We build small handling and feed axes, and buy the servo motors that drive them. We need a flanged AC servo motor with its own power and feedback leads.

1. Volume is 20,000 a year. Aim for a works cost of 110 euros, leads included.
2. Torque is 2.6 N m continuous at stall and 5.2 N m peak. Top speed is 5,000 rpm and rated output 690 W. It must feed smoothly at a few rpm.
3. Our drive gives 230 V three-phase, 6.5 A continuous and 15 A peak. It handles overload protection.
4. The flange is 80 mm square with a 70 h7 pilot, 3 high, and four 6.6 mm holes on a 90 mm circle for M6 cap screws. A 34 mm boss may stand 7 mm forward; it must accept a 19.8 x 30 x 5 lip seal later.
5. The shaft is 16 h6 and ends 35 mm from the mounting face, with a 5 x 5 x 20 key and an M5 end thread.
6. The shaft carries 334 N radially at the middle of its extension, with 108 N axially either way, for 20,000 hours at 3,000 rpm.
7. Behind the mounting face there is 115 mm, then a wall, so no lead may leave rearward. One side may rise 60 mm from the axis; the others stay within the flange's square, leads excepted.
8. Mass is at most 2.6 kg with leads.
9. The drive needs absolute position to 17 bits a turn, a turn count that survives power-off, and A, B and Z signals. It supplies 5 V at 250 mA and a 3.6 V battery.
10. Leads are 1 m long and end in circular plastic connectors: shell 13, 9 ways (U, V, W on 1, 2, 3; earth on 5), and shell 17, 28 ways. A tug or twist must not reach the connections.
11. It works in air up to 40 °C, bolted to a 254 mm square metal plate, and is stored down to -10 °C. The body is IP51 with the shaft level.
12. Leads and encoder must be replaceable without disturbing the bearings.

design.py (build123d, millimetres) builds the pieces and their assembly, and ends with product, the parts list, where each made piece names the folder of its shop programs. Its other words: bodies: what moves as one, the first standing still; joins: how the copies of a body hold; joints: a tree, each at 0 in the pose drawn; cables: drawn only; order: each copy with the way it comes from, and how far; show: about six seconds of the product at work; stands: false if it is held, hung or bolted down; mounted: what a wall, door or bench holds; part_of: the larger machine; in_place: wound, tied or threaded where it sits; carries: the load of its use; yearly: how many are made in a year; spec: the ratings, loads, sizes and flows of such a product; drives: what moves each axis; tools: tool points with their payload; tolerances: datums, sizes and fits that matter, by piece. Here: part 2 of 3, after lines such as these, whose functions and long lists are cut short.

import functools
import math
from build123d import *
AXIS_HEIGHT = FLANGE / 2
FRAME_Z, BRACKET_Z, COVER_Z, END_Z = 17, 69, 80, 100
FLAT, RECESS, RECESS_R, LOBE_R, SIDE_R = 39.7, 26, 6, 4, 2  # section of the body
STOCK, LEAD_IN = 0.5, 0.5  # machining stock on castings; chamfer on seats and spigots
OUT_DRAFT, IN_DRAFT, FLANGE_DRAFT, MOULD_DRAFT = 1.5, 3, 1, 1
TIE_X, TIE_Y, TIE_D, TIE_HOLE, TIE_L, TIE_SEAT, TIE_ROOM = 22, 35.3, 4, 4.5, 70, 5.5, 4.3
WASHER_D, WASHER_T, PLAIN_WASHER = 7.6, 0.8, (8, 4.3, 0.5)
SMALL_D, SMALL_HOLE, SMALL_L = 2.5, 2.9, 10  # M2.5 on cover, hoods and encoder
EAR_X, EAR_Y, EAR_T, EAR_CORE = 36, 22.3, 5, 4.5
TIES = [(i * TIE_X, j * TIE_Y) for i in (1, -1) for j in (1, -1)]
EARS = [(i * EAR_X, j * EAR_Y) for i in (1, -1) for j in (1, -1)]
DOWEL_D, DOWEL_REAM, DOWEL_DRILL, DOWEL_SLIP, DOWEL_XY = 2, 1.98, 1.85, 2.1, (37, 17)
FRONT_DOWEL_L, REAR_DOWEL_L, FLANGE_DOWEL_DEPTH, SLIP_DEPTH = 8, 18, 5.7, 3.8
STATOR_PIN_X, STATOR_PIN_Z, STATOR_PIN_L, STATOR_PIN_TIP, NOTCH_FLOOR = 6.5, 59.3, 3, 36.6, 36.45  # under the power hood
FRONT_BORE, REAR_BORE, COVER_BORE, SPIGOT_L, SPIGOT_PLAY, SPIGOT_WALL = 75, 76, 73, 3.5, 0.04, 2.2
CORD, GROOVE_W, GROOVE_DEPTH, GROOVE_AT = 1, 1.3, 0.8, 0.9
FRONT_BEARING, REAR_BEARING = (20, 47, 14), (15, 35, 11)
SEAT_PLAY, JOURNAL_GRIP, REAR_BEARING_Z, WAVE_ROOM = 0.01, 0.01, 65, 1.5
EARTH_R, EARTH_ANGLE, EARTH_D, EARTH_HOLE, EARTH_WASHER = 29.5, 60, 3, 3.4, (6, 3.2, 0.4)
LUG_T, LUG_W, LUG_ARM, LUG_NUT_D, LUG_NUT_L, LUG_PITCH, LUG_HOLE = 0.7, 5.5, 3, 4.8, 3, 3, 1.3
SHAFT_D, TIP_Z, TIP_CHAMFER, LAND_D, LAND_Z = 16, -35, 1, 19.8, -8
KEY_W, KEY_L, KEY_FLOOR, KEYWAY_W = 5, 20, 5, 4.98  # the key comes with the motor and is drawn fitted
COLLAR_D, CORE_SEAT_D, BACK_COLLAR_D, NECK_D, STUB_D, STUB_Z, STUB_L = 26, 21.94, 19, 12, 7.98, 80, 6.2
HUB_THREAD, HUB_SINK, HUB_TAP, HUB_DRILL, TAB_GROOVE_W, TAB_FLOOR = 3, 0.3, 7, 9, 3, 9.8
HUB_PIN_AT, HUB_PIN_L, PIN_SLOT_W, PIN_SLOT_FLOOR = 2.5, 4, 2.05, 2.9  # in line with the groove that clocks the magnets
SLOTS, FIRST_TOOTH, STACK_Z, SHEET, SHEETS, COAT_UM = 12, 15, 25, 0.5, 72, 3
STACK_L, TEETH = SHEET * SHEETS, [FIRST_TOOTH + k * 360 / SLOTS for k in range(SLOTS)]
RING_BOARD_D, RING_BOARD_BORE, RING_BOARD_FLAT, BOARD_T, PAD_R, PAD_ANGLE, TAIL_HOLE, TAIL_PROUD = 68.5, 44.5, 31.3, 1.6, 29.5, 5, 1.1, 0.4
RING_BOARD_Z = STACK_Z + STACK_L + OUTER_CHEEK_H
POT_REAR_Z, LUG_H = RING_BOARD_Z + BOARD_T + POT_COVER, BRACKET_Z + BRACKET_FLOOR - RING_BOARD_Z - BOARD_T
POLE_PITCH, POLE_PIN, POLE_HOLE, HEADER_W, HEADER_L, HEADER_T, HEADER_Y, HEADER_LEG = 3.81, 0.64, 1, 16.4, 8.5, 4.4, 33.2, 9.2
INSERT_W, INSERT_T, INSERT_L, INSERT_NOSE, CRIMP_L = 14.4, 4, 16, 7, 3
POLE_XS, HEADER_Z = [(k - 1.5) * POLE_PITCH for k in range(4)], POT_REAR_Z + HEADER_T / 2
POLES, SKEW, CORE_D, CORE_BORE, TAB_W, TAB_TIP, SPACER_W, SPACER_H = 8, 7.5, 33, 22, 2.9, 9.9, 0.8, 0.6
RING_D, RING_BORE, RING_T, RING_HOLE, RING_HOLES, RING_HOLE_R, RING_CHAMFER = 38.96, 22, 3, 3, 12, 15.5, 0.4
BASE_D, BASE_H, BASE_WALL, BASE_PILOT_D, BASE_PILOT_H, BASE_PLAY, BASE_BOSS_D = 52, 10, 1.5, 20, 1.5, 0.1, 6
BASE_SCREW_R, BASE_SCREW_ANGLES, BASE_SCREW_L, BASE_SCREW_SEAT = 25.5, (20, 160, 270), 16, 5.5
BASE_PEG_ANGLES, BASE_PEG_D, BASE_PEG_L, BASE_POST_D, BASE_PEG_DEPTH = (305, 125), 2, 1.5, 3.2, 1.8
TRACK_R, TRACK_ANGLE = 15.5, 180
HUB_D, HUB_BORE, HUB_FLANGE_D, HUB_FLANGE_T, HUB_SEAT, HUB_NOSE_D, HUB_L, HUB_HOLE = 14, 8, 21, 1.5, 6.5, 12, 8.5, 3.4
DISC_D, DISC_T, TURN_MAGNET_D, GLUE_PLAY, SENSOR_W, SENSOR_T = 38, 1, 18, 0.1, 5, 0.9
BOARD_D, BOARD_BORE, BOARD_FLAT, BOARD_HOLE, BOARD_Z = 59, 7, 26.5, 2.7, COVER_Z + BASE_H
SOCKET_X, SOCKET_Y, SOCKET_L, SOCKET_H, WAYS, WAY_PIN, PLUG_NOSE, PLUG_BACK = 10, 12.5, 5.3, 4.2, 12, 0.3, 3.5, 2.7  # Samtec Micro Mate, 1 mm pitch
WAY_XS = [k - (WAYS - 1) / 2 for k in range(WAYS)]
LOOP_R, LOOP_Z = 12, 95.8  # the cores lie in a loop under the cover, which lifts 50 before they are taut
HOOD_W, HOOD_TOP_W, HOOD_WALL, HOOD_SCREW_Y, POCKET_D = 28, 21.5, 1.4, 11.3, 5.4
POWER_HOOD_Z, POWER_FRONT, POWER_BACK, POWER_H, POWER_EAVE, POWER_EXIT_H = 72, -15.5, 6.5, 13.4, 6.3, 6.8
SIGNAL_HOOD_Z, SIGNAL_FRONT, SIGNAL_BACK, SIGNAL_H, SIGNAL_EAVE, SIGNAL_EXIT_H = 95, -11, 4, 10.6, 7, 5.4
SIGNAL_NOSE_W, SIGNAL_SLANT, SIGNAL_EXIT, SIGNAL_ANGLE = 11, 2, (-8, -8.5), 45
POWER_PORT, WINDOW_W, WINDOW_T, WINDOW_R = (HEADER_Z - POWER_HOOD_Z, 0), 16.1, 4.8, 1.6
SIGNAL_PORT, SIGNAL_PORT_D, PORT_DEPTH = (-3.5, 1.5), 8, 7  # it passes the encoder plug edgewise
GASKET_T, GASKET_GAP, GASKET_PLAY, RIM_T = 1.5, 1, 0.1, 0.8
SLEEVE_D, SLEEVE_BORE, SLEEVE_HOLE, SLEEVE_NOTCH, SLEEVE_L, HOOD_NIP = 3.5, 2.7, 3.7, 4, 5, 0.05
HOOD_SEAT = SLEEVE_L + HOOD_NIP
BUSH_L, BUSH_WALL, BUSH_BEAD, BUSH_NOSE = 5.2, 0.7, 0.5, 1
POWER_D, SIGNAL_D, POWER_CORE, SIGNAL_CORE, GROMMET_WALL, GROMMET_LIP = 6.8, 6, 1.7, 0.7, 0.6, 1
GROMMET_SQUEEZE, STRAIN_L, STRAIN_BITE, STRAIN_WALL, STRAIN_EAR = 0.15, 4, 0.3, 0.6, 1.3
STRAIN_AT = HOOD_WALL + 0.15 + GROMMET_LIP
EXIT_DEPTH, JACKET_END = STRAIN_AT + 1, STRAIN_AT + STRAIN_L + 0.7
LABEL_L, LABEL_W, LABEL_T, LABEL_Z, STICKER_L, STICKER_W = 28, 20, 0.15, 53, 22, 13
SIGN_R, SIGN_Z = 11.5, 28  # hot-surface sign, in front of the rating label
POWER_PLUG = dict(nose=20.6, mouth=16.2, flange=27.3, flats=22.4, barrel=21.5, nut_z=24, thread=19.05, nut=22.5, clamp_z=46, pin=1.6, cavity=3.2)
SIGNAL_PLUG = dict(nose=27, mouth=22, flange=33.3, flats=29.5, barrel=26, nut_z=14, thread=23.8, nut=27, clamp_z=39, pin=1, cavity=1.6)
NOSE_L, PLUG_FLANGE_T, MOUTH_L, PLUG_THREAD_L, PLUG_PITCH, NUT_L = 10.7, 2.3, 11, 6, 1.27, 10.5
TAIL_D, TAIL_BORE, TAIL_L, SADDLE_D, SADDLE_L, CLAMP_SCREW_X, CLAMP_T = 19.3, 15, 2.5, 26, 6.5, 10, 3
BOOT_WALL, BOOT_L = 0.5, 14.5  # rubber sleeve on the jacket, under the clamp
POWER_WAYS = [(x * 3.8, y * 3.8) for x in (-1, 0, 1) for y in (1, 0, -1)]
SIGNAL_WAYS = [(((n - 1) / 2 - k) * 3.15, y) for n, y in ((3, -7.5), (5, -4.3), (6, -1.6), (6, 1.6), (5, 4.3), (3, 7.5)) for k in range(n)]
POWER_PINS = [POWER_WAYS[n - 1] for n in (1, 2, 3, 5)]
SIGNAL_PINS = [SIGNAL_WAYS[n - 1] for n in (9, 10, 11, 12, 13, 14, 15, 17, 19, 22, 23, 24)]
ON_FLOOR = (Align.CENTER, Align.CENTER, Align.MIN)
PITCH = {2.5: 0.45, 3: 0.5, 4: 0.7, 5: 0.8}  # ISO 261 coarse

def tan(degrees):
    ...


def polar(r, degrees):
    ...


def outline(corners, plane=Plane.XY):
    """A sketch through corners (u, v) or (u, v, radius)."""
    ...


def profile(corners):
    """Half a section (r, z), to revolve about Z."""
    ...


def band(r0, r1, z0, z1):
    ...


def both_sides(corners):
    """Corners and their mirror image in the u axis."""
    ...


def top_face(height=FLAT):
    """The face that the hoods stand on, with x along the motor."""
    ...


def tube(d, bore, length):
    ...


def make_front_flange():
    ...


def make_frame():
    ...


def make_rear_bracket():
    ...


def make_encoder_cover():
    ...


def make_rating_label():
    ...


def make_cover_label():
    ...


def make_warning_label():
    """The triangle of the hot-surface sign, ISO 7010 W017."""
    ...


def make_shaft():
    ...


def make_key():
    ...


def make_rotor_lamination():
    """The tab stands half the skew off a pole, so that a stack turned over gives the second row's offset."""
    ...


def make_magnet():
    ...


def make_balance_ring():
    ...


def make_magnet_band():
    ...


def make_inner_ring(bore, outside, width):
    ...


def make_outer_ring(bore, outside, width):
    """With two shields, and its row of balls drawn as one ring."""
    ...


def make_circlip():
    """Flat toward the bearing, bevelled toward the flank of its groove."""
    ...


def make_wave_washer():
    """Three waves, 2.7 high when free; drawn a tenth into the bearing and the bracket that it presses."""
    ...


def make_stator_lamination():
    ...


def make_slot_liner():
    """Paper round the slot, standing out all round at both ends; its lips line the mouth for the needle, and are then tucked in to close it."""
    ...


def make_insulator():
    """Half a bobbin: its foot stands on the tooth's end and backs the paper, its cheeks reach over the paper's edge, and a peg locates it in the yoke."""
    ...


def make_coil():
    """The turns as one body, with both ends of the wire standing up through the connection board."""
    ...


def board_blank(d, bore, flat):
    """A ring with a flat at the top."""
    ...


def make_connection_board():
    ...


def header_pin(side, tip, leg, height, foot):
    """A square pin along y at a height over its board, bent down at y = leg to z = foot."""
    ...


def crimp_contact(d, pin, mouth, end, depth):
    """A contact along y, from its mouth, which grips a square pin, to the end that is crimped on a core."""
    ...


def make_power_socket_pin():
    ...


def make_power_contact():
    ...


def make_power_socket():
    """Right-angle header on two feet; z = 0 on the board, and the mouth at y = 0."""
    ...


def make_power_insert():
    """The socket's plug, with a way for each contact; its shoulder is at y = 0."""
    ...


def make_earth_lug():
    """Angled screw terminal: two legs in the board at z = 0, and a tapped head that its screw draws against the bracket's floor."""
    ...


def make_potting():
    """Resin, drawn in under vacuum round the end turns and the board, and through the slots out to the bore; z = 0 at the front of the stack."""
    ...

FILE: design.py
# ---------------------------------------------------------------- encoder

def make_encoder_base():
    """A pilot and one peg locate it on the bracket; two pegs locate the board on it."""
    r, lean, eye = BASE_D / 2, BASE_H * tan(MOULD_DRAFT), (BASE_PILOT_D - BASE_PLAY) / 2
    screws, posts = [[polar(BASE_SCREW_R, a) for a in angles] for angles in (BASE_SCREW_ANGLES, BASE_PEG_ANGLES)]
    with BuildPart() as peg:
        revolve(profile([(0, 0), (BASE_PEG_D / 2, 0), (BASE_PEG_D / 2, BASE_PEG_L - 0.3), (BASE_PEG_D / 2 - 0.3, BASE_PEG_L), (0, BASE_PEG_L)]), Axis.Z)
    with BuildPart() as base:
        revolve(profile([(eye - BASE_WALL, 0), (eye - BASE_WALL + 0.05, -BASE_PILOT_H), (eye - 0.3, -BASE_PILOT_H), (eye, 0.3 - BASE_PILOT_H), (eye, 0), (r, 0), (r - lean, BASE_H),
                         (r - BASE_WALL, BASE_H), (r - BASE_WALL - lean, BASE_WALL, 0.6), (eye - BASE_WALL + 0.05, BASE_WALL)]), Axis.Z)
        with Locations(*screws):
            Cone(BASE_BOSS_D / 2, BASE_BOSS_D / 2 - lean, BASE_H, align=ON_FLOOR)
            Cone(SMALL_HOLE / 2, SMALL_HOLE / 2 + lean, BASE_H, align=ON_FLOOR, mode=Mode.SUBTRACT)
        with Locations(*posts):
            Cone(BASE_POST_D / 2, BASE_POST_D / 2 - lean, BASE_H, align=ON_FLOOR)
        with Locations(*[Pos(*xy, BASE_H) for xy in posts], Pos(*posts[0]) * Rot(180, 0, 0)):
            add(peg.part)
    return base.part


def make_disc_hub():
    under, bore = HUB_SEAT - HUB_FLANGE_T, HUB_BORE / 2
    with BuildPart() as hub:
        revolve(profile([(bore + LEAD_IN, 0), (HUB_D / 2, 0), (HUB_D / 2, under), (HUB_FLANGE_D / 2, under), (HUB_FLANGE_D / 2, HUB_SEAT),
                         (HUB_NOSE_D / 2, HUB_SEAT), (HUB_NOSE_D / 2, HUB_L - 0.3), (HUB_NOSE_D / 2 - 0.3, HUB_L), (HUB_HOLE / 2, HUB_L),
                         (HUB_HOLE / 2, HUB_SEAT), (bore, HUB_SEAT), (bore, LEAD_IN)]), Axis.Z)
        with Locations(top_face(HUB_D / 2)), Locations((HUB_PIN_AT, 0)):
            Hole(DOWEL_REAM / 2, HUB_PIN_L)
    return hub.part


def make_code_disc():
    return tube(DISC_D, HUB_NOSE_D + GLUE_PLAY, DISC_T)


def make_turn_magnet():
    return tube(TURN_MAGNET_D, HUB_NOSE_D + GLUE_PLAY, HUB_L - HUB_SEAT - DISC_T)


def make_chip(width, thickness):
    with BuildPart() as chip:
        Box(width, width, thickness, align=ON_FLOOR)
    return chip.part


def make_encoder_board():
    with BuildPart() as board:
        add(board_blank(BOARD_D, BOARD_BORE, BOARD_FLAT))
        for angles, d in ((BASE_SCREW_ANGLES, BOARD_HOLE), (BASE_PEG_ANGLES, DOWEL_SLIP)):
            with Locations(*[polar(BASE_SCREW_R, a) for a in angles]):
                Hole(d / 2)
    return board.part


def make_encoder_socket_pin():
    return header_pin(WAY_PIN, 1, SOCKET_L + WAY_PIN, SOCKET_H / 2, 0)


def make_encoder_contact():
    return crimp_contact(SIGNAL_CORE, WAY_PIN, PLUG_NOSE, 1 - PLUG_BACK, 3)


def make_encoder_socket():
    """Side-entry header; its mouth is at y = 0."""
    with BuildPart() as socket:
        Box(WAYS + 2.5, SOCKET_L, SOCKET_H, align=(Align.CENTER, Align.MIN, Align.MIN))
        with Locations((0, 0, SOCKET_H / 2)):
            Box(WAYS + 0.6, 2 * PLUG_NOSE, 2.4, mode=Mode.SUBTRACT)
        with Locations(*[(x, 0) for x in WAY_XS]):
            add(make_encoder_socket_pin(), mode=Mode.SUBTRACT)
    return socket.part


def make_encoder_plug():
    with BuildPart() as plug:
        Box(WAYS + 0.6, PLUG_NOSE, 2.4, align=(Align.CENTER, Align.MIN, Align.CENTER))
        Box(WAYS + 2, PLUG_BACK, 3.6, align=(Align.CENTER, Align.MAX, Align.CENTER))
        with Locations(Plane.XZ.offset(PLUG_BACK)), Locations(*[(x, 0) for x in WAY_XS]):
            Hole(SIGNAL_CORE / 2)
    return plug.part


# ---------------------------------------------------------------- hoods and leads

def power_plan(inset=0):
    return both_sides([(POWER_BACK - inset, HOOD_W / 2 - inset, 2.4 - inset), (POWER_FRONT + inset, HOOD_W / 2 - inset, 0.8)])


def signal_plan(inset=0):
    side, mitre = HOOD_W / 2 - inset, inset * tan(SIGNAL_ANGLE / 2)
    shoulder = SIGNAL_FRONT + (HOOD_W - SIGNAL_NOSE_W) / 2 / tan(SIGNAL_ANGLE)
    return both_sides([(SIGNAL_BACK - inset, side, 0.8), (shoulder + mitre, side, 0.8), (SIGNAL_FRONT + inset, SIGNAL_NOSE_W / 2 - mitre, 0.8)])


POWER_EXIT_PLANE = Plane((POWER_FRONT, 0, POWER_EXIT_H), x_dir=(0, 1, 0), z_dir=(1, 0, 0))
SIGNAL_EXIT_PLANE = Plane((*SIGNAL_EXIT, SIGNAL_EXIT_H), x_dir=(*polar(1, SIGNAL_ANGLE + 90), 0), z_dir=(*polar(1, SIGNAL_ANGLE), 0))
POWER_HOOD = dict(plan=power_plan, height=POWER_H, eave=POWER_EAVE, back=POWER_BACK, slant=(HOOD_W - HOOD_TOP_W) / 2, exit=POWER_EXIT_PLANE, cable=POWER_D)
SIGNAL_HOOD = dict(plan=signal_plan, height=SIGNAL_H, eave=SIGNAL_EAVE, back=SIGNAL_BACK, slant=SIGNAL_SLANT, exit=SIGNAL_EXIT_PLANE, cable=SIGNAL_D)


def hood_body(hood, inset=0):
    """The outside of a hood, or with inset its room: sides and back slant in above the eave, round two screw pockets."""
    top, eave, slant = hood["height"] - inset, hood["eave"], hood["slant"]
    lean = slant / (hood["height"] - eave)
    with BuildPart() as body:
        extrude(outline(hood["plan"](inset)), top, taper=MOULD_DRAFT)
        for reach, angle in ((HOOD_W / 2, 90), (HOOD_W / 2, -90), (hood["back"], 0)):
            split(bisect_by=Plane((*polar(reach, angle), eave), z_dir=(*polar(1, angle), lean)).offset(-inset), keep=Keep.BOTTOM)
        if not inset:
            fillet(body.faces().sort_by(Axis.Z)[-1].edges(), 0.4)
        for side in (1, -1):
            with BuildSketch(Plane.XY.offset(0 if inset else HOOD_SEAT)), Locations((0, side * (HOOD_SCREW_Y + 3))):
                SlotCenterToCenter(6, POCKET_D + 1.4 * inset, rotation=90)
            extrude(amount=top + 1, taper=-MOULD_DRAFT, mode=Mode.SUBTRACT)
    return body.part


def hood_room(hood):
    """The hollow of a hood, with the rebate for its gasket."""
    with BuildPart() as room:
        add(hood_body(hood, HOOD_WALL))
        extrude(outline(hood["plan"](RIM_T)), GASKET_GAP, taper=MOULD_DRAFT)
    return room.part


def hood_shell(hood):
    with BuildPart() as shell:
        add(hood_body(hood))
        add(hood_room(hood), mode=Mode.SUBTRACT)
        with Locations((0, HOOD_SCREW_Y), (0, -HOOD_SCREW_Y)):
            Hole(SLEEVE_HOLE / 2)
        with Locations(hood["exit"]):
            Hole(hood["cable"] / 2 + GROMMET_WALL, EXIT_DEPTH)
    return shell.part


def make_power_hood():
    return hood_shell(POWER_HOOD)


def make_feedback_hood():
    return hood_shell(SIGNAL_HOOD)


def power_gasket_corners():
    """The hood's rebate, notched for its sleeves."""
    (back, side, _), front, *_ = power_plan(RIM_T + GASKET_PLAY)
    notch, root = SLEEVE_NOTCH / 2, HOOD_SCREW_Y - SLEEVE_NOTCH / 2
    return both_sides([(back, side, 1.5), (notch, side, 0.5), (notch, root, notch - 0.1), (-notch, root, notch - 0.1), (-notch, side, 0.5), front])


def feedback_gasket_corners():
    """The hood's rebate, less the corners where its sleeves stand."""
    (back, *_), (shoulder, side, _), nose, *_ = signal_plan(RIM_T + GASKET_PLAY)
    notch, root = SLEEVE_NOTCH / 2, HOOD_SCREW_Y - SLEEVE_NOTCH / 2
    return both_sides([(back, root, 0.5), (-notch, root, notch - 0.1), (-notch, side - (notch + shoulder) * tan(SIGNAL_ANGLE), 0.5), nose])


def insert_corners():
    """The hole in the power gasket, close round the plug."""
    x = POWER_PORT[0]
    return both_sides([(x + INSERT_T / 2, INSERT_W / 2, 0.5), (x - INSERT_T / 2, INSERT_W / 2, 0.5)])


def make_power_gasket():
    with BuildPart() as gasket:
        extrude(outline(power_gasket_corners()), GASKET_T)
        extrude(outline(insert_corners()), GASKET_T, mode=Mode.SUBTRACT)
    return gasket.part


def make_feedback_gasket():
    with BuildPart() as gasket:
        extrude(outline(feedback_gasket_corners()), GASKET_T)
        with Locations(SIGNAL_PORT):
            Hole(SIGNAL_PORT_D / 2 + BUSH_BEAD)
    return gasket.part


def make_grommet(cable):
    """Drawn free: its neck is squeezed by 20% between jacket and hood. z = 0 on the outside of the hood's wall, and +z inward."""
    r, neck, inside = cable / 2, cable / 2 + GROMMET_WALL + GROMMET_SQUEEZE, HOOD_WALL + 0.15
    with BuildPart() as grommet:
        revolve(profile([(r, -1.5), (r + 0.3, -1.5), (neck + 0.75, -0.4), (neck + 0.75, 0), (neck, 0), (neck, inside), (neck + 0.25, inside),
                         (neck - 0.25, inside + GROMMET_LIP), (r, inside + GROMMET_LIP)]), Axis.Z)
    return grommet.part


def make_port_bush():
    """Keeps the cores off the metal where they enter the cover; z = 0 on the hood seat, and its bead springs out under the wall."""
    r, bore = SIGNAL_PORT_D / 2, SIGNAL_PORT_D / 2 - BUSH_WALL
    with BuildPart() as bush:
        revolve(profile([(bore, -BUSH_L - BUSH_NOSE), (r - 0.2, -BUSH_L - BUSH_NOSE), (r + BUSH_BEAD, -BUSH_L), (r, -BUSH_L),
                         (r, 0), (r + BUSH_BEAD, 0), (r + BUSH_BEAD, 0.8), (bore, 0.8, 0.3)]), Axis.Z)
    return bush.part


def make_strain_ring(cable):
    """As crimped into the jacket; its two ears key it in the resin."""
    bore = cable / 2 - STRAIN_BITE
    with BuildPart() as ring:
        with BuildSketch():
            Circle(bore + STRAIN_WALL)
            Rectangle(2 * (bore + STRAIN_WALL + STRAIN_EAR), 2 * STRAIN_WALL, rotation=-45)
            Circle(bore, mode=Mode.SUBTRACT)
        extrude(amount=STRAIN_L)
    return ring.part


def hood_fill(hood):
    """Resin poured into the upturned hood up to its rebate, round grommet, ring and jacket."""
    cable = hood["cable"]
    with BuildPart() as resin:
        add(hood_body(hood, HOOD_WALL))
        split(bisect_by=Plane.XY.offset(GASKET_GAP))
        with Locations(hood["exit"]):
            Cylinder(cable / 2, JACKET_END, align=ON_FLOOR, mode=Mode.SUBTRACT)
            add(make_grommet(cable), mode=Mode.SUBTRACT)
            with Locations((0, 0, STRAIN_AT)):
                add(make_strain_ring(cable), mode=Mode.SUBTRACT)
    return resin.part


def make_power_hood_resin():
    """It also holds the plug, so that the hood is the plug's shell."""
    x, end, top = POWER_PORT[0], POWER_FRONT + JACKET_END, HEADER_Y + INSERT_L - INSERT_NOSE - FLAT
    high, reach = POWER_EXIT_H + POWER_CORE + 0.3, POLE_XS[-1] + POWER_CORE / 2 + 0.1
    with BuildPart() as resin:
        add(hood_fill(POWER_HOOD))
        with Locations((x, 0)):
            Box(INSERT_T, INSERT_W, top, align=ON_FLOOR, mode=Mode.SUBTRACT)
        # The ways of the four cores are drawn as one room
        way = [(end - 0.3, high), (x + 1, high, 4), (x + 1, top), (x - 1.5, top), (x - 3, POWER_EXIT_H - 2.3), (end - 0.3, POWER_EXIT_H - 2)]
        extrude(outline(way, Plane.XZ), reach, both=True, mode=Mode.SUBTRACT)
    return resin.part


def make_feedback_hood_resin():
    end = SIGNAL_EXIT_PLANE.from_local_coords((0, 0, JACKET_END - 0.3))
    with BuildPart() as resin:
        add(hood_fill(SIGNAL_HOOD))
        # The ways of the twelve cores are drawn as one room
        with BuildSketch(Plane.XY.offset(SIGNAL_EXIT_H - 2.2)):
            SlotCenterPoint(((end.X + SIGNAL_PORT[0]) / 2, (end.Y + SIGNAL_PORT[1]) / 2), SIGNAL_PORT, 4.4)
        extrude(amount=4, mode=Mode.SUBTRACT)
        with Locations(SIGNAL_PORT):
            Cylinder(2, SIGNAL_EXIT_H, align=ON_FLOOR, mode=Mode.SUBTRACT)
    return resin.part


def make_receptacle(plug, ways):
    nose, back, nut_z = plug["nose"] / 2, NOSE_L + PLUG_FLANGE_T, plug["nut_z"]
    # Coupling thread drawn as rings
    crests = [c for z in (1.2, 3.8, 6.4) for c in ((nose - 0.8, z), (nose, z + 0.4), (nose, z + 1.2), (nose - 0.8, z + 1.6))]
    with BuildPart() as shell:
        revolve(profile([(0, MOUTH_L), (plug["mouth"] / 2, MOUTH_L), (plug["mouth"] / 2, 0), (nose - 0.8, 0), *crests, (nose - 0.8, back),
                         (plug["barrel"] / 2, back), (plug["barrel"] / 2, nut_z), (plug["thread"] / 2, nut_z),
                         (plug["thread"] / 2, nut_z + PLUG_THREAD_L), (0, nut_z + PLUG_THREAD_L)]), Axis.Z)
        with BuildSketch(Plane.XY.offset(NOSE_L)):
            Circle(plug["flange"] / 2)
            Rectangle(plug["flange"], plug["flats"], rotation=90 * (plug is SIGNAL_PLUG), mode=Mode.INTERSECT)
        extrude(amount=PLUG_FLANGE_T)
        # Polarising keyways
        for angle, width in ((180, 3), (265, 1.6), (320, 1.6), (40, 1.6), (95, 1.6)):
            with PolarLocations(plug["mouth"] / 2, 1, angle):
                Box(1.2, width, MOUTH_L, align=ON_FLOOR, mode=Mode.SUBTRACT)
        with Locations(*ways):
            Hole(plug["cavity"] / 2)
    return shell.part


def make_pin(plug):
    r, barrel, end = plug["pin"] / 2, plug["cavity"] / 2, plug["nut_z"] + PLUG_THREAD_L
    with BuildPart() as pin:
        revolve(profile([(0, 3), (r, 3, 0.8 * r), (r, MOUTH_L + 2), (barrel, MOUTH_L + 2.5), (barrel, end), (0, end)]), Axis.Z)
    return pin.part


def make_backshell(plug, cable):
    nut, start, clamp = plug["nut"] / 2, plug["nut_z"], plug["clamp_z"]
    end = clamp + SADDLE_L + TAIL_L
    with BuildPart() as shell:
        revolve(profile([(plug["thread"] / 2, start), (nut + 0.9, start), (nut + 0.9, start + 1.3), (nut, start + 1.3), (nut, start + NUT_L),
                         (nut - 0.5, start + NUT_L), (TAIL_D / 2, clamp - 2), (TAIL_D / 2, end - TAIL_L), (TAIL_D / 2 + 0.6, end - TAIL_L), (TAIL_D / 2 + 0.6, end),
                         (TAIL_BORE / 2, end), (TAIL_BORE / 2, clamp - 2), (plug["thread"] / 2, start + NUT_L - 1)]), Axis.Z)
        with Locations((0, 0, start + 1.3)), PolarLocations(nut - 0.3, 8, 22.5):
            Cylinder(1.1, NUT_L - 1.5, align=ON_FLOOR)
        # Saddle above the cable, and a window below it for the clamp
        with Locations((0, 0, clamp)):
            Cylinder(SADDLE_D / 2, SADDLE_L, align=ON_FLOOR)
            Cylinder(cable / 2 + BOOT_WALL, SADDLE_L, align=ON_FLOOR, mode=Mode.SUBTRACT)
            Box(SADDLE_D + 2, SADDLE_D, SADDLE_L, align=(Align.CENTER, Align.MAX, Align.MIN), mode=Mode.SUBTRACT)
        with Locations(Plane.XZ), Locations(*[(x, clamp + SADDLE_L / 2) for x in (CLAMP_SCREW_X, -CLAMP_SCREW_X)]):
            Hole(2.3 / 2)
    return shell.part


def make_cable_clamp(cable):
    with BuildPart() as clamp:
        with BuildSketch():
            add(outline([(SADDLE_D / 2, 0), (SADDLE_D / 2, -CLAMP_T, 1), (6.8, -CLAMP_T), (4.5, -7, 2),
                         (-4.5, -7, 2), (-6.8, -CLAMP_T), (-SADDLE_D / 2, -CLAMP_T, 1), (-SADDLE_D / 2, 0)]))
            with Locations((0, 0.2)):  # it pinches sleeve and jacket
                Circle(cable / 2 + BOOT_WALL, mode=Mode.SUBTRACT)
        extrude(amount=SADDLE_L / 2 - 0.15, both=True)
        with Locations(Plane.XZ), Locations((CLAMP_SCREW_X, 0), (-CLAMP_SCREW_X, 0)):
            Hole(3.2 / 2)
    return clamp.part


# ---------------------------------------------------------------- standard parts

def make_cap_screw(d, length):
    head, key = {3: (5.5, 2.5), 4: (7, 3)}[d]
    with BuildPart() as screw:
        revolve(profile([(0, -length), (d / 2 - 0.4, -length), (d / 2, 0.4 - length), (d / 2, 0), (head / 2, 0), (head / 2, d, 0.4), (0, d)]), Axis.Z)
        with BuildSketch(Plane.XY.offset(d)):
            RegularPolygon(key / 2, 6, major_radius=False)
        extrude(amount=-0.55 * d, mode=Mode.SUBTRACT)
    return screw.part


def make_pan_screw(d, length):
    head, height, point = {2.5: (5, 2.1, 0.3), 2.9: (5.5, 2.4, 2.3), 3: (5.6, 2.4, 0.35)}[d]
    with BuildPart() as screw:
        revolve(profile([(0, -length), (max(d / 2 - point, 0.3), -length), (d / 2, point - length), (d / 2, 0), (head / 2, 0),
                         (head / 2, height, 0.6 * height), (0, height)]), Axis.Z)
        for plane in (Plane.XZ, Plane.YZ):
            extrude(outline([(-0.3 * head, height), (0.3 * head, height), (0.4, 0.6), (-0.4, 0.6)], plane), 0.3, both=True, mode=Mode.SUBTRACT)
    return screw.part


def make_spring_washer():
    with BuildPart() as washer:
        revolve(band(TIE_D / 2 + 0.05, WASHER_D / 2, 0, WASHER_T), Axis.Z, 348)
    return washer.part


def make_dowel(length):
    with BuildPart() as pin:
        Cylinder(DOWEL_D / 2, length, align=ON_FLOOR)
        chamfer(pin.edges().filter_by(GeomType.CIRCLE), 0.2)
    return pin.part


def make_o_ring(bore):
    with BuildPart() as ring:
        Torus((bore - CORD) / 2, CORD / 2)
    return ring.part


# ---------------------------------------------------------------- places

MOTOR = Location(Plane((0, 0, AXIS_HEIGHT), x_dir=(0, 1, 0), z_dir=(1, 0, 0)))
OVER = Rot(180, 0, 0)
POWER_HOOD_AT = Pos(POWER_HOOD_Z, 0, AXIS_HEIGHT + FLAT)
SIGNAL_HOOD_AT = Pos(SIGNAL_HOOD_Z, 0, AXIS_HEIGHT + FLAT)
POWER_EXIT_AT, SIGNAL_EXIT_AT = POWER_HOOD_AT * Location(POWER_EXIT_PLANE), SIGNAL_HOOD_AT * Location(SIGNAL_EXIT_PLANE)


def station(z, xy=(0, 0), turn=0):
    return MOTOR * Location((*xy, z), turn)


def lying(face, heading, dip, roll):
    """A connector on the floor: the middle of its mating face, and the way to its cable."""
    return Pos(*face) * Rot(0, 0, heading) * Rot(0, dip, 0) * Location(Plane.YZ) * Rot(0, 0, roll)


POWER_PLUG_AT, SIGNAL_PLUG_AT = lying((-219, -102, 12.6), 63, 0, 3), lying((-186.5, -118.5, 17.9), 66, 6.3, -8)
POWER_SHELL_AT, SIGNAL_SHELL_AT = POWER_PLUG_AT * Rot(0, 0, -25), SIGNAL_PLUG_AT * Rot(0, 0, 152)
EARTH_XY = polar(EARTH_R, EARTH_ANGLE)
INSERT_AT = station(HEADER_Z, (0, HEADER_Y))
ENCODER_PLUG_AT = station(BOARD_Z + BOARD_T + SOCKET_H / 2, (SOCKET_X, SOCKET_Y))


def clamp_screws(shell_at, plug):
    return [shell_at * Pos(x, -CLAMP_T, plug["clamp_z"] + SADDLE_L / 2) * Rot(90, 0, 0) for x in (CLAMP_SCREW_X, -CLAMP_SCREW_X)]


# ---------------------------------------------------------------- cables

POWER_LOOP = [(37, -11, 86), (32, -47, 76), (48, -63, 45.5), (77, -81, 12.5), (92, -121, 5), (68, -165, 4), (25, -182, 7), (-13, -161, 6),
              (-29, -110, 4), (-10, -70, 4), (34, -58, 4.5), (67, -80, 5.5), (75, -128, 5), (50, -160, 4), (12, -163, 4), (-17, -129, 5),
              (-22, -69, 9.5), (-42, -20, 6), (-93, 7, 4), (-154, -3, 6)]
SIGNAL_LOOP = [(71, -39, 76.5), (74, -71, 39.5), (96, -110, 11.5), (91, -149, 3.5), (51, -184, 3.5), (1, -183, 4), (-33, -147, 3.5), (-34, -92, 3.5),
               (0, -56, 3.5), (47, -54, 3.5), (78, -88, 3.5), (78, -140, 3.5), (47, -169, 4), (3, -166, 6.5), (-28, -121, 10.5), (-49, -43, 6),
               (-77, -17, 3.5), (-127, -26, 6)]


def via(place, point, way=(0, 0, 1)):
    """A point of a cable and its direction there, given in a piece's coordinates."""
    at = (place * Pos(*point)).position
    return ["stator", list(at), list(((place * Pos(*point) * Pos(*way)).position - at).normalized())]


def lead(d, exit_at, loop, plug_at, plug):
    """A jacket from its strain ring in the hood, round the loop on the floor, to the connector's clamp."""
    start = [via(exit_at, (0, 0, z), (0, 0, -1)) for z in (JACKET_END, 0)]
    end = [via(plug_at, (0, 0, plug["clamp_z"] + z), (0, 0, -1)) for z in (BOOT_L - 1, -1)]
    points = [Vector(*p) for p in (start[-1][1], *loop, end[0][1])]
    ways = [((b - a).normalized() * (c - b).length + (c - b).normalized() * (b - a).length).normalized() for a, b, c in zip(points, points[1:], points[2:])]
    return {"d": d, "finish": "#303034 plastic", "through": start + [["stator", list(p), list(w)] for p, w in zip(loop, ways)] + end}


def core(d, colour, *through):
    return {"d": d, "finish": f"{colour} plastic", "through": list(through)}


def power_cores():
    """U, W, V and earth, each in one length: from the plug in the hood through the jacket to its pin."""
    lay, (u, v, w, earth) = POWER_CORE / 2 + 0.05, POWER_PINS
    wires = [("red", (-1, 1), u, (0, 1.3)), ("black", (-1, -1), w, (0, -1.3)), ("white", (1, -1), v, (-1.3, 0)), ("#9ab82a", (1, 1), earth, (1.3, 0))]
    cores = []
    for (colour, (i, j), pin, tail), x in zip(wires, POLE_XS):
        cores.append(core(POWER_CORE, colour, via(POWER_EXIT_AT, (i * lay, j * lay, JACKET_END)), *[via(INSERT_AT, (x, INSERT_L - INSERT_NOSE - y, 0), (0, -1, 0)) for y in (0, CRIMP_L)]))
        cores.append(core(POWER_CORE, colour, via(POWER_PLUG_AT, (*pin, POWER_PLUG["nut_z"] + PLUG_THREAD_L)), via(POWER_PLUG_AT, (*tail, POWER_PLUG["clamp_z"] - 1))))
    return cores


def signal_cores():
    """Twelve cores: from the jacket through the cover and round a service loop to the plug, and from its other end to the pins."""
    colours = ["green", "white", "yellow", "white", "orange", "white", "blue", "white", "brown", "red", "black", "grey"]
    lays = [(a * 0.8, b * 0.8) for a in (1.5, 0.5, -0.5, -1.5) for b in (-1, 0, 1)]
    port, loop = SIGNAL_HOOD_AT * Pos(*SIGNAL_PORT), station(LOOP_Z, (SOCKET_X - LOOP_R, -LOOP_R / 2))
    cores = []
    for colour, (across, up), pin, x in zip(colours, lays, SIGNAL_PINS, WAY_XS):
        r = LOOP_R - across
        way = [via(SIGNAL_EXIT_AT, (across, up, JACKET_END)), *[via(port, (up, across, z), (0, 0, -1)) for z in (GASKET_GAP, -BUSH_L)],
               via(loop, (across - LOOP_R / 2, 26, up), (-1, -1.2, 0)), via(loop, (-r, 0, up), (0, -1, 0)), via(loop, (0, -r, up), (1, 0, 0)), via(loop, (r, 0, up), (0, 1, 0)),
               *[via(ENCODER_PLUG_AT, (x, y - PLUG_BACK, 0), (0, 1, 0)) for y in (0, 1)]]
        cores.append(core(SIGNAL_CORE, colour, *way))
        cores.append(core(SIGNAL_CORE, colour, via(SIGNAL_PLUG_AT, (*pin, SIGNAL_PLUG["nut_z"] + PLUG_THREAD_L)),
                          via(SIGNAL_PLUG_AT, (pin[0] / 4, pin[1] / 3, SIGNAL_PLUG["clamp_z"] - 1))))
    return cores


if __name__ == "__main__":
    stator_sheet, rotor_sheet, insulator, coil, magnet = make_stator_lamination(), make_rotor_lamination(), make_insulator(), make_coil(), make_magnet()
    balance_ring, rating_label, warning_label, liner = make_balance_ring(), make_rating_label(), make_warning_label(), make_slot_liner()
    sleeve = tube(SLEEVE_D, SLEEVE_BORE, SLEEVE_L)

    tie_screw, tie_washer, plain_washer = make_cap_screw(TIE_D, TIE_L), make_spring_washer(), tube(*PLAIN_WASHER)
    small_screw, base_screw, clamp_screw = make_pan_screw(SMALL_D, SMALL_L), make_pan_screw(SMALL_D, BASE_SCREW_L), make_pan_screw(2.9, 9.5)
    power_pin, signal_pin, power_contact, encoder_contact = make_pin(POWER_PLUG), make_pin(SIGNAL_PLUG), make_power_contact(), make_encoder_contact()
    power_socket_pin, encoder_socket_pin = make_power_socket_pin(), make_encoder_socket_pin()
    groove, track, under_hood = GROOVE_AT + GROOVE_W / 2, polar(TRACK_R, TRACK_ANGLE), Pos(0, 0, (GASKET_GAP - GASKET_T) / 2)
    assembly = Compound(children=[
        station(0) * make_front_flange(),  # Front flange-1
        station(FRAME_Z) * make_frame(),  # Frame-1
        station(BRACKET_Z) * make_rear_bracket(),  # Rear bracket-1
        station(COVER_Z) * make_encoder_cover(),  # Encoder cover-1
        station(FRAME_Z + SPIGOT_L - FRONT_DOWEL_L, DOWEL_XY) * make_dowel(FRONT_DOWEL_L),  # Front dowel-1
        station(BRACKET_Z - SPIGOT_L, DOWEL_XY) * make_dowel(REAR_DOWEL_L),  # Rear dowel-1
        station(STATOR_PIN_Z, (STATOR_PIN_X, 0)) * Location(top_face(STATOR_PIN_TIP)) * make_dowel(STATOR_PIN_L),  # Stator pin-1
        *[station(BRACKET_Z + TIE_SEAT, xy) * plain_washer for xy in TIES],  # Tie plain washer
        *[station(BRACKET_Z + TIE_SEAT + PLAIN_WASHER[2], xy) * tie_washer for xy in TIES],  # Tie washer
        *[station(BRACKET_Z + TIE_SEAT + PLAIN_WASHER[2] + WASHER_T, xy) * tie_screw for xy in TIES],  # Tie screw
        *[station(COVER_Z + EAR_T, xy) * small_screw for xy in EARS],  # Cover screw
        station(FRAME_Z + groove) * make_o_ring(FRONT_BORE),  # Front O-ring-1
        station(BRACKET_Z - groove) * make_o_ring(REAR_BORE),  # Rear O-ring-1
        station(COVER_Z + groove) * make_o_ring(COVER_BORE),  # Cover O-ring-1
        *[station(LABEL_Z, turn=a) * Location(top_face()) * rating_label for a in (90, 180)],  # Rating label
        station(END_Z) * make_cover_label(),  # Cover label-1
        *[station(SIGN_Z, turn=a) * Location(top_face()) * Rot(0, 0, roll) * warning_label for a, roll in ((0, 0), (90, 0), (180, 0), (270, 180))],  # Warning label
        station(0) * make_shaft(),  # Shaft-1
        station(TIP_Z, (0, KEY_FLOOR)) * make_key(),  # Key-1
        *[station(STACK_Z + k * SHEET) * rotor_sheet for k in range(SHEETS // 2)],  # Rotor lamination
        *[station(STACK_Z + (k + 1) * SHEET) * Rot(0, 180, 0) * rotor_sheet for k in range(SHEETS // 2, SHEETS)],  # Rotor lamination
        *[station(STACK_Z + row * STACK_L / 2, turn=k * 360 / POLES + (0.5 - row) * SKEW) * magnet for row in (0, 1) for k in range(POLES)],  # Magnet
        *[station(z) * OVER * balance_ring for z in (STACK_Z, STACK_Z + STACK_L + RING_T)],  # Balance ring
        station(STACK_Z - RING_T) * make_magnet_band(),  # Magnet band-1
        station(0) * make_inner_ring(*FRONT_BEARING),  # Front bearing inner-1
        station(0) * make_outer_ring(*FRONT_BEARING),  # Front bearing outer-1
        station(FRONT_BEARING[2]) * make_circlip(),  # Circlip-1
        station(REAR_BEARING_Z) * make_inner_ring(*REAR_BEARING),  # Rear bearing inner-1
        station(REAR_BEARING_Z) * make_outer_ring(*REAR_BEARING),  # Rear bearing outer-1
        station(REAR_BEARING_Z + REAR_BEARING[2]) * make_wave_washer(),  # Wave washer-1
        *[station(STACK_Z + k * SHEET, turn=FIRST_TOOTH) * stator_sheet for k in range(SHEETS)],  # Stator lamination
        *[station(STACK_Z, turn=a) * liner for a in TEETH],  # Slot liner
        *[station(STACK_Z, turn=a) * OVER * insulator for a in TEETH],  # Insulator
        *[station(STACK_Z + STACK_L, turn=a) * insulator for a in TEETH],  # Insulator
        *[station(STACK_Z, turn=a) * coil for a in TEETH],  # Coil
        station(RING_BOARD_Z) * make_connection_board(),  # Connection board-1
        station(RING_BOARD_Z + BOARD_T, (0, HEADER_Y)) * make_power_socket(),  # Power socket-1
        *[station(RING_BOARD_Z + BOARD_T, (x, HEADER_Y)) * power_socket_pin for x in POLE_XS],  # Power socket pin
        station(STACK_Z, turn=FIRST_TOOTH) * make_potting(),  # Potting-1
        station(RING_BOARD_Z + BOARD_T, EARTH_XY, EARTH_ANGLE) * make_earth_lug(),  # Earth lug-1
        station(COVER_Z, EARTH_XY) * tube(*EARTH_WASHER),  # Earth washer-1
        station(COVER_Z + EARTH_WASHER[2], EARTH_XY) * make_pan_screw(EARTH_D, 6),  # Earth screw-1
        station(COVER_Z) * make_encoder_base(),  # Encoder base-1
        station(STUB_Z) * make_disc_hub(),  # Disc hub-1
        station(STUB_Z + HUB_PIN_AT) * Location(top_face(HUB_D / 2 - HUB_PIN_L)) * make_dowel(HUB_PIN_L),  # Hub pin-1
        station(STUB_Z + HUB_SEAT) * make_code_disc(),  # Code disc-1
        station(STUB_Z + HUB_SEAT + DISC_T) * make_turn_magnet(),  # Turn magnet-1
        station(STUB_Z + HUB_L) * make_cap_screw(HUB_THREAD, 8),  # Hub screw-1
        station(BOARD_Z) * make_encoder_board(),  # Encoder board-1
        station(BOARD_Z - SENSOR_T, track) * make_chip(SENSOR_W, SENSOR_T),  # Optical sensor-1
        station(BOARD_Z + BOARD_T, (SOCKET_X, SOCKET_Y)) * make_encoder_socket(),  # Encoder socket-1
        *[station(BOARD_Z + BOARD_T, (SOCKET_X + x, SOCKET_Y)) * encoder_socket_pin for x in WAY_XS],  # Encoder socket pin
        ENCODER_PLUG_AT * make_encoder_plug(),  # Encoder plug-1
        *[ENCODER_PLUG_AT * Pos(x, 0) * encoder_contact for x in WAY_XS],  # Encoder contact
        *[station(BOARD_Z + BOARD_T, polar(BASE_SCREW_R, a)) * base_screw for a in BASE_SCREW_ANGLES],  # Encoder screw
        POWER_HOOD_AT * under_hood * make_power_gasket(),  # Power gasket-1
        SIGNAL_HOOD_AT * under_hood * make_feedback_gasket(),  # Feedback gasket-1
        SIGNAL_HOOD_AT * Pos(*SIGNAL_PORT) * make_port_bush(),  # Feedback port bush-1
        INSERT_AT * make_power_insert(),  # Power hood plug-1
        *[INSERT_AT * Pos(x, 0) * power_contact for x in POLE_XS],  # Power contact
        POWER_HOOD_AT * make_power_hood_resin(),  # Power hood resin-1
        SIGNAL_HOOD_AT * make_feedback_hood_resin(),  # Feedback hood resin-1
        POWER_HOOD_AT * make_power_hood(),  # Power hood-1
        SIGNAL_HOOD_AT * make_feedback_hood(),  # Feedback hood-1
        *[at * Pos(0, y) * sleeve for at in (POWER_HOOD_AT, SIGNAL_HOOD_AT) for y in (HOOD_SCREW_Y, -HOOD_SCREW_Y)],  # Hood sleeve
        *[at * Pos(0, y, HOOD_SEAT) * small_screw for at in (POWER_HOOD_AT, SIGNAL_HOOD_AT) for y in (HOOD_SCREW_Y, -HOOD_SCREW_Y)],  # Hood screw
        POWER_EXIT_AT * make_grommet(POWER_D),  # Power grommet-1
        SIGNAL_EXIT_AT * make_grommet(SIGNAL_D),  # Feedback grommet-1
        POWER_EXIT_AT * Pos(0, 0, STRAIN_AT) * make_strain_ring(POWER_D),  # Power strain ring-1
        SIGNAL_EXIT_AT * Pos(0, 0, STRAIN_AT) * make_strain_ring(SIGNAL_D),  # Feedback strain ring-1
        POWER_PLUG_AT * make_receptacle(POWER_PLUG, POWER_WAYS),  # Power plug-1
        *[POWER_PLUG_AT * Pos(*xy) * power_pin for xy in POWER_PINS],  # Power pin
        POWER_SHELL_AT * make_backshell(POWER_PLUG, POWER_D),  # Power backshell-1
        POWER_SHELL_AT * Pos(0, 0, POWER_PLUG["clamp_z"] + SADDLE_L / 2) * make_cable_clamp(POWER_D),  # Power cable clamp-1
        POWER_PLUG_AT * Pos(0, 0, POWER_PLUG["clamp_z"] - 1) * tube(POWER_D + 2 * BOOT_WALL, POWER_D, BOOT_L),  # Power lead sleeve-1
        SIGNAL_PLUG_AT * make_receptacle(SIGNAL_PLUG, SIGNAL_WAYS),  # Feedback plug-1
        *[SIGNAL_PLUG_AT * Pos(*xy) * signal_pin for xy in SIGNAL_PINS],  # Feedback pin
        SIGNAL_SHELL_AT * make_backshell(SIGNAL_PLUG, SIGNAL_D),  # Feedback backshell-1
        SIGNAL_SHELL_AT * Pos(0, 0, SIGNAL_PLUG["clamp_z"] + SADDLE_L / 2) * make_cable_clamp(SIGNAL_D),  # Feedback cable clamp-1
        SIGNAL_PLUG_AT * Pos(0, 0, SIGNAL_PLUG["clamp_z"] - 1) * tube(SIGNAL_D + 2 * BOOT_WALL, SIGNAL_D, BOOT_L),  # Feedback lead sleeve-1
        *[at * clamp_screw for at in clamp_screws(POWER_SHELL_AT, POWER_PLUG) + clamp_screws(SIGNAL_SHELL_AT, SIGNAL_PLUG)],  # Clamp screw
    ])


# ---------------------------------------------------------------- product

FRONT, REAR, ABOVE, BELOW = [-1, 0, 0], [1, 0, 0], [0, 0, 1], [0, 0, -1]
POWER_HEADER = "keyed right-angle power header, 4 poles, 3.81 pitch, 600 V, 8 A and 16 A for 5 s, 125 C"
ENCODER_HEADER = "Samtec T1M-12-F-SH-L latching header, 12 ways, gold, 125 C"


def copies(name, last, first=1):
    return [f"{name}-{k}" for k in range(first, last + 1)]


def made(folder, material, finish):
    return {"folder": folder, "material": material, "finish": finish}


def bought(name, material, finish, grams, **more):
    return {"bought": name, "material": material, "finish": finish, "grams": grams, **more}


def plug_thread(plug, male):
    """3/4-20 UNEF on shell 13, 15/16-20 UNEF on shell 17."""
    return [{"male": male, "d": plug["thread"], "pitch": PLUG_PITCH, "from": [0, 0, plug["nut_z"]], "to": [0, 0, plug["nut_z"] + PLUG_THREAD_L + 2 * (not male)]}]


def fit(d, z, size):
    """A round face on the axis, and the band of its size."""
    return {"at": [d / 2, 0, z], "size": size}


def put(names, way, travel):
    return {"put": [names] if isinstance(names, str) else names, "from": way, "travel": travel}


def connector_steps(name, shell_at, pins, screws):
    back, below = via(shell_at, (0, 0, 0))[2], via(shell_at, (0, 0, 0), (0, -1, 0))[2]
    return [{"group": f"{name} connector", "steps": [{"put": [f"{name} plug-1"]}, put(copies(f"{name} pin", len(pins)), back, 35), put(f"{name} backshell-1", back, 20),
                                                     put(f"{name} lead sleeve-1", back, 20), put(f"{name} cable clamp-1", below, 20), put(screws, below, 20)]},
            put(f"@{name} connector", ABOVE, 40)]


def hood_steps(name, exit_at, first, *plug):
    """The lead is finished on the bench: it is drawn back into its hood up to the crimped ring, and the hood is filled."""
    return [{"group": f"{name} lead", "steps": [{"put": [f"{name} hood-1"]}, put(f"{name} grommet-1", via(exit_at, (0, 0, 0), (0, 0, -1))[2], 15),
                                                put(f"{name} strain ring-1", BELOW, 15), *plug, {"put": [f"{name} hood resin-1"], "in_place": "poured"},
                                                put(f"{name} gasket-1", BELOW, 20)]},
            put(f"@{name} lead", ABOVE, 25), put(copies("Hood sleeve", first + 1, first), ABOVE, 25), put(copies("Hood screw", first + 1, first), ABOVE, 25)]


product = {
    "name": "AC servo motor, 80 mm frame, with leads",
    "yearly": 20000,
    "pieces": {
        "Front flange": made("front_flange", "aluminium A380", "aluminium"),
        # The frame's alloy bears the shrink fit in the thin walls at its corners
        "Frame": {**made("frame", "aluminium 6061-T6", "black paint"), "inside": "aluminium"},
        "Rear bracket": made("rear_bracket", "aluminium A380", "aluminium"),
        "Encoder cover": made("encoder_cover", "aluminium A380", "aluminium"),
        "Shaft": made("shaft", "steel C45", "steel"),
        # The stator's flux alternates, so its sheet is fully processed electrical steel (EN 10106); the rotor's is steady. A phosphate coat insulates both
        "Stator lamination": made("stator_lamination", "electrical steel M400-50A", "steel"),
        "Rotor lamination": made("rotor_lamination", "steel DC01", "steel"),
        "Balance ring": made("balance_ring", "brass C360", "brass"),
        "Insulator": made("insulator", "PPS-GF40", "#e6dcc0 plastic"),
        "Connection board": made("connection_board", "FR4", "green plastic"),
        "Encoder base": made("encoder_base", "PPS-GF40", "black plastic"),
        "Disc hub": made("disc_hub", "aluminium 6061-T6", "aluminium"),
        "Encoder board": made("encoder_board", "FR4", "green plastic"),
        "Power hood": made("power_hood", "PA6-GF30 V0", "black plastic"),
        "Feedback hood": made("feedback_hood", "PA6-GF30 V0", "black plastic"),
        # The foam is closed-cell EPDM sponge, good for 120 C
        "Power gasket": made("power_gasket", "foam", "black rubber"),
        "Feedback gasket": made("feedback_gasket", "foam", "black rubber"),
        "Rating label": made("rating_label", "PET", "#e0dcdc plastic"),
        "Cover label": made("cover_label", "PET", "#efe0b0 plastic"),
        "Warning label": made("warning_label", "PET", "#f5c400 plastic"),
        "Tie screw": {"bought": f"ISO4762 M4x{TIE_L}", "finish": "zinc steel"},
        "Front dowel": {"bought": f"ISO2338 {DOWEL_D}x{FRONT_DOWEL_L}"},
        "Rear dowel": {"bought": f"ISO2338 {DOWEL_D}x{REAR_DOWEL_L}"},
        "Stator pin": {"bought": f"ISO2338 {DOWEL_D}x{STATOR_PIN_L}"},
        "Hub pin": {"bought": f"ISO2338 {DOWEL_D}x{HUB_PIN_L}"},
        "Tie plain washer": bought("plain washer DIN 433 M4", "mild steel S235", "zinc steel", 0.14),
        # Lock washers are drawn flat
        "Tie washer": bought("spring lock washer DIN 127 M4", "spring steel", "zinc steel", 0.2),
        "Earth washer": bought("serrated lock washer DIN 6798 A M3", "spring steel", "zinc steel", 0.06),
        "Hood sleeve": bought("spacer sleeve 3.5 x 2.7 x 5", "brass C260", "nickel", 0.17),
        "Cover screw": {"bought": f"ISO7045 M2.5x{SMALL_L}", "finish": "zinc steel"},
        "Hood screw": {"bought": f"ISO7045 M2.5x{SMALL_L}", "finish": "zinc steel"},
        "Encoder screw": {"bought": f"ISO7045 M2.5x{BASE_SCREW_L}", "finish": "zinc steel"},
        "Earth screw": {"bought": "ISO7045 M3x6", "finish": "zinc steel"},
        "Hub screw": {"bought": "ISO4762 M3x8"},
        "Clamp screw": {"bought": "TAPPING 2.9x9.5", "finish": "zinc steel"},
        "Front O-ring": {"bought": f"ORING {FRONT_BORE - 2 * CORD}x{CORD}", "material": "rubber NBR"},
        "Rear O-ring": {"bought": f"ORING {REAR_BORE - 2 * CORD}x{CORD}", "material": "rubber NBR"},
        "Cover O-ring": {"bought": f"ORING {COVER_BORE - 2 * CORD}x{CORD}", "material": "rubber NBR"},
        "Key": bought("parallel key DIN 6885 B 5x5x20", "steel C45", "steel", 3.9),
        "Front bearing inner": {"bought": "BEARING 6204"},
        "Front bearing outer": {"bought": "BEARING 6204"},
        "Rear bearing inner": {"bought": "BEARING 6202"},
        "Rear bearing outer": {"bought": "BEARING 6202"},
        "Circlip": bought("bevelled internal circlip for a 47 bore, 1.6 thick, 15 degrees", "spring steel", "blackened steel", 6, flexible=True),
        "Wave washer": bought("bearing preload wave washer 34.5x28x0.5, free height 2.7, 135 N at 1.5", "spring steel", "blackened steel", 1.3, flexible=True),
        "Magnet": bought("sintered NdFeB arc magnet N42UH, 12.6 x 3 x 18, nickel plated", "NdFeB", "nickel", 4),
        "Magnet band": bought("glass-fibre epoxy banding tape 0.2", "glass fibre", "#d8cf9a plastic", 2),
        "Slot liner": bought("aramid slot paper 0.25, class H, cut and creased off the roll", "card", "#efe6c8 plastic", 0.45),
        "Coil": bought("enamelled copper winding wire 0.8, class H, 50 turns", "copper", "copper", 23.5),
        "Power socket": bought(POWER_HEADER, "PPS-GF40", "black plastic", 0.5),
        "Power socket pin": bought(POWER_HEADER, "brass C260", "gold", 0.04),
        "Power hood plug": bought("keyed power plug, 4 poles, 3.81 pitch, 600 V, 125 C", "PPS-GF40", "black plastic", 1.1),
        "Power contact": bought("crimp socket contact for 0.75 mm2, gold plated, 8 A and 16 A for 5 s", "phosphor bronze", "gold", 0.15),
        "Potting": bought("heat-conducting epoxy potting resin, class F", "epoxy", "#26262a plastic", 70),
        "Power hood resin": bought("flexible epoxy potting resin, 130 C", "epoxy", "#26262a plastic", 4),
        "Feedback hood resin": bought("flexible epoxy potting resin, 130 C", "epoxy", "#26262a plastic", 1.5),
        "Earth lug": bought("angled earth screw terminal M3 for boards, tinned, 15 A", "brass C260", "tin", 0.6,
                            threads=[{"male": False, "d": EARTH_D, "pitch": PITCH[EARTH_D], "from": [0, 0, LUG_H - LUG_NUT_L], "to": [0, 0, LUG_H]}]),
        "Code disc": bought("reflective glass code disc 38 x 12 x 1, 17 bit", "glass", "chrome", 2.5),
        "Turn magnet": bought("ferrite ring magnet 18 x 12 x 1, two poles across its diameter", "ferrite", "dark grey plastic", 0.7),
        "Optical sensor": bought("reflective absolute encoder chip with its own LED and run-out correction, optical QFN-32, 5 V 40 mA, 125 C", "epoxy", "black plastic", 0.1),
        "Encoder socket": bought(ENCODER_HEADER, "PPS-GF40", "white plastic", 0.35),
        "Encoder socket pin": bought(ENCODER_HEADER, "phosphor bronze", "gold", 0.005),
        "Encoder plug": bought("Samtec ISS1-12-L keyed latching plug, 125 C", "PA6-GF30", "white plastic", 0.25),
        "Encoder contact": bought("Samtec CC09 crimp socket contact, gold plated", "phosphor bronze", "gold", 0.01),
        "Power grommet": bought("cable grommet 6.8 for an 8 hole", "rubber NBR", "black rubber", 0.2),
        "Feedback grommet": bought("cable grommet 6 for a 7.2 hole", "rubber NBR", "black rubber", 0.2),
        "Feedback port bush": bought("beaded sleeve grommet for an 8 hole", "silicone", "black rubber", 0.17),
        "Power strain ring": bought("two-ear strain relief crimp ring for 6.8 cable, 4 long", "brass C260", "brass", 0.5),
        "Feedback strain ring": bought("two-ear strain relief crimp ring for 6 cable, 4 long", "brass C260", "brass", 0.5),
        "Power lead sleeve": bought("rubber cable sleeve for 6.8 cable", "rubber CR", "black rubber", 0.2),
        "Feedback lead sleeve": bought("rubber cable sleeve for 6 cable", "rubber CR", "black rubber", 0.2),
        "Power plug": bought("TE CPC 13-9 free-hanging connector, 600 V", "PA6-GF30 V0", "black plastic", 9, threads=plug_thread(POWER_PLUG, True)),
        "Feedback plug": bought("TE CPC 17-28 free-hanging connector", "PA6-GF30 V0", "black plastic", 9, threads=plug_thread(SIGNAL_PLUG, True)),
        "Power backshell": bought("TE CPC backshell, shell 13", "PA6-GF30 V0", "black plastic", 7, threads=plug_thread(POWER_PLUG, False)),
        "Feedback backshell": bought("TE CPC backshell, shell 17", "PA6-GF30 V0", "black plastic", 8, threads=plug_thread(SIGNAL_PLUG, False)),
        "Power cable clamp": bought("TE CPC cable clamp insert, shell 13", "PA6-GF30 V0", "black plastic", 1),
        "Feedback cable clamp": bought("TE CPC cable clamp insert, shell 17", "PA6-GF30 V0", "black plastic", 1),
        "Power pin": bought("crimp pin contact size 16, gold plated, 13 A", "brass C260", "gold", 0.6),
        "Feedback pin": bought("crimp pin contact size 20, gold plated", "brass C260", "gold", 0.2),
    },
    "bodies": {
        "stator": ["Front flange-1"],
        "rotor": ["Shaft-1", "Key-1", *copies("Rotor lamination", SHEETS), *copies("Magnet", 2 * POLES), *copies("Balance ring", 2), "Magnet band-1",
                  "Front bearing inner-1", "Rear bearing inner-1", "Disc hub-1", "Hub pin-1", "Code disc-1", "Turn magnet-1", "Hub screw-1"],
    },
    "joins": [
        *[[name, "Shaft-1", "press"] for name in ("Key-1", "Front bearing inner-1", "Rear bearing inner-1")],
        *[[name, "Shaft-1", "glue"] for name in copies("Rotor lamination", SHEETS) + copies("Balance ring", 2)],
        # Each magnet is bonded to all 36 laminations of its row and to the band; one is named
        *[[f"Magnet-{k + 1}", f"Rotor lamination-{SHEETS // 4 + k // POLES * SHEETS // 2}", "glue"] for k in range(2 * POLES)],
        *[["Magnet band-1", name, "glue"] for name in copies("Balance ring", 2)],
        # Each stack is bonded sheet to sheet with dots of epoxy, and cured under pressure; the frame is shrunk onto the stator's
        *[[f"{stack} lamination-{k}", f"{stack} lamination-{k + 1}", "glue"] for stack in ("Stator", "Rotor") for k in range(1, SHEETS)],
        *[[name, "Frame-1", "press"] for name in copies("Stator lamination", SHEETS)],
        ["Front dowel-1", "Front flange-1", "press"], ["Rear dowel-1", "Rear bracket-1", "press"], ["Stator pin-1", "Frame-1", "press"], ["Hub pin-1", "Disc hub-1", "press"],
        *[[name, "Connection board-1", "solder"] for name in (*copies("Coil", SLOTS), *copies("Power socket pin", 4), "Earth lug-1")],
        *[["Potting-1", name, "glue"] for name in ("Frame-1", "Connection board-1", *copies("Coil", SLOTS))],
        *[[f"{name} hood resin-1", f"{name} {part}-1", "glue"] for name in ("Power", "Feedback") for part in ("hood", "strain ring")],
        ["Power hood resin-1", "Power hood plug-1", "glue"],
        ["Code disc-1", "Disc hub-1", "glue"], ["Turn magnet-1", "Code disc-1", "glue"], ["Optical sensor-1", "Encoder board-1", "solder"],
        *[[name, "Encoder board-1", "solder"] for name in ("Encoder socket-1", *copies("Encoder socket pin", WAYS))], ["Encoder plug-1", "Encoder socket-1", "press"],
        # Pins and contacts latch in their cavities by spring lances, which are not drawn
        *[[name, "Power hood plug-1", "press"] for name in copies("Power contact", 4)],
        *[[name, "Encoder plug-1", "press"] for name in copies("Encoder contact", WAYS)],
        *[[name, "Power plug-1", "press"] for name in copies("Power pin", len(POWER_PINS))],
        *[[name, "Feedback plug-1", "press"] for name in copies("Feedback pin", len(SIGNAL_PINS))],
        ["Feedback port bush-1", "Encoder cover-1", "snap"],
        ["Rating label-1", "Frame-1", "glue"], ["Rating label-2", "Frame-1", "glue"], ["Cover label-1", "Encoder cover-1", "glue"],
        *[[name, "Frame-1", "glue"] for name in copies("Warning label", 4)],
    ],
    "joints": [{"name": "shaft", "type": "hinge", "on": "stator", "moves": "rotor", "at": [0, 0, AXIS_HEIGHT], "axis": [1, 0, 0]}],
    # 200 turns a phase and 0.31 mWb a tooth: hot, 5.6 A gives 2.6 N m and 13 A, with the iron saturating, 5.2 N m; 150 V between lines at 5,000 rpm
    # 0.73 ohm a phase: 98 W at stall. On a 254 mm square plate in air of 40 C (0.62 K/W) the housing reaches 100 C, the encoder 105 C (its parts bear 125 C)
    # and the winding, 0.28 K/W further in, 128 C (class F). The rated 690 W at 5,000 rpm is 1.3 N m, and loses less, iron and bearings included
    "drives": [{"joint": "shaft", "by": ["Coil-1", "Magnet-1"], "rated": 2.6, "peak": 5.2, "speed": 30000, "brake": False}],
    "tools": [{"on": "Shaft-1", "at": [(TIP_Z + LAND_Z) / 2, 0, AXIS_HEIGHT], "payload_kg": 34}],
    # Rails, all from the servo drive in its cabinet, which also holds the fuses, the stop circuit and the overload protection:
    #   230 V three-phase, 5.6 A (13 A peak): power plug pins 1, 2, 3 -> power lead, 4 x 0.75 mm2 -> plug in the hood -> socket -> connection board -> coils in star
    #   earth: power plug pin 5 -> power lead -> plug in the hood -> socket -> a layer of its own on the board -> earth lug and its screw in the rear bracket
    #   5 V, 0.15 A and common: feedback plug pins 22, 23 -> feedback lead -> encoder plug -> encoder board -> MOSFET against swapped leads -> sensor, processor, line drivers
    #   3.6 V battery, 10 uA: feedback plug pin 19 -> feedback lead -> encoder board, turn counter only
    #   encoder to the drive's feedback input: A, B, Z pairs on pins 9 to 14, data pair on 15 and 17, screen on 24
    #   the drive commutates from the absolute angle that it reads over the data pair, so the lead needs no U, V and W tracks
    "cables": [lead(POWER_D, POWER_EXIT_AT, POWER_LOOP, POWER_PLUG_AT, POWER_PLUG), lead(SIGNAL_D, SIGNAL_EXIT_AT, SIGNAL_LOOP, SIGNAL_PLUG_AT, SIGNAL_PLUG),
               *power_cores(), *signal_cores()],
    "order": [
        {"put": ["Front flange-1"]},
        put("Front dowel-1", REAR, 15),
        put(["Front bearing outer-1", "Front bearing inner-1"], REAR, 25),
        put("Circlip-1", REAR, 15),  # with straight pliers, while the flange is still open
        put("Front O-ring-1", REAR, 10),
        {"group": "rotor", "steps": [
            {"put": ["Shaft-1"]},
            put("Balance ring-1", REAR, 70),
            *[put(name, REAR, 70) for name in copies("Rotor lamination", SHEETS)],
            *[put(f"Magnet-{k + 1}", [0, *polar(1, k * 360 / POLES + (0.5 - k // POLES) * SKEW)], 15) for k in range(2 * POLES)],
            put("Balance ring-2", REAR, 30),
            {"put": ["Magnet band-1"], "in_place": "wound"},
            put(["Rear bearing outer-1", "Rear bearing inner-1"], REAR, 30)]},
        # The rear bearing, and the flange with the front one, are warmed to 100 C and slide onto the cold shaft up to its collars
        put("@rotor", REAR, 60),
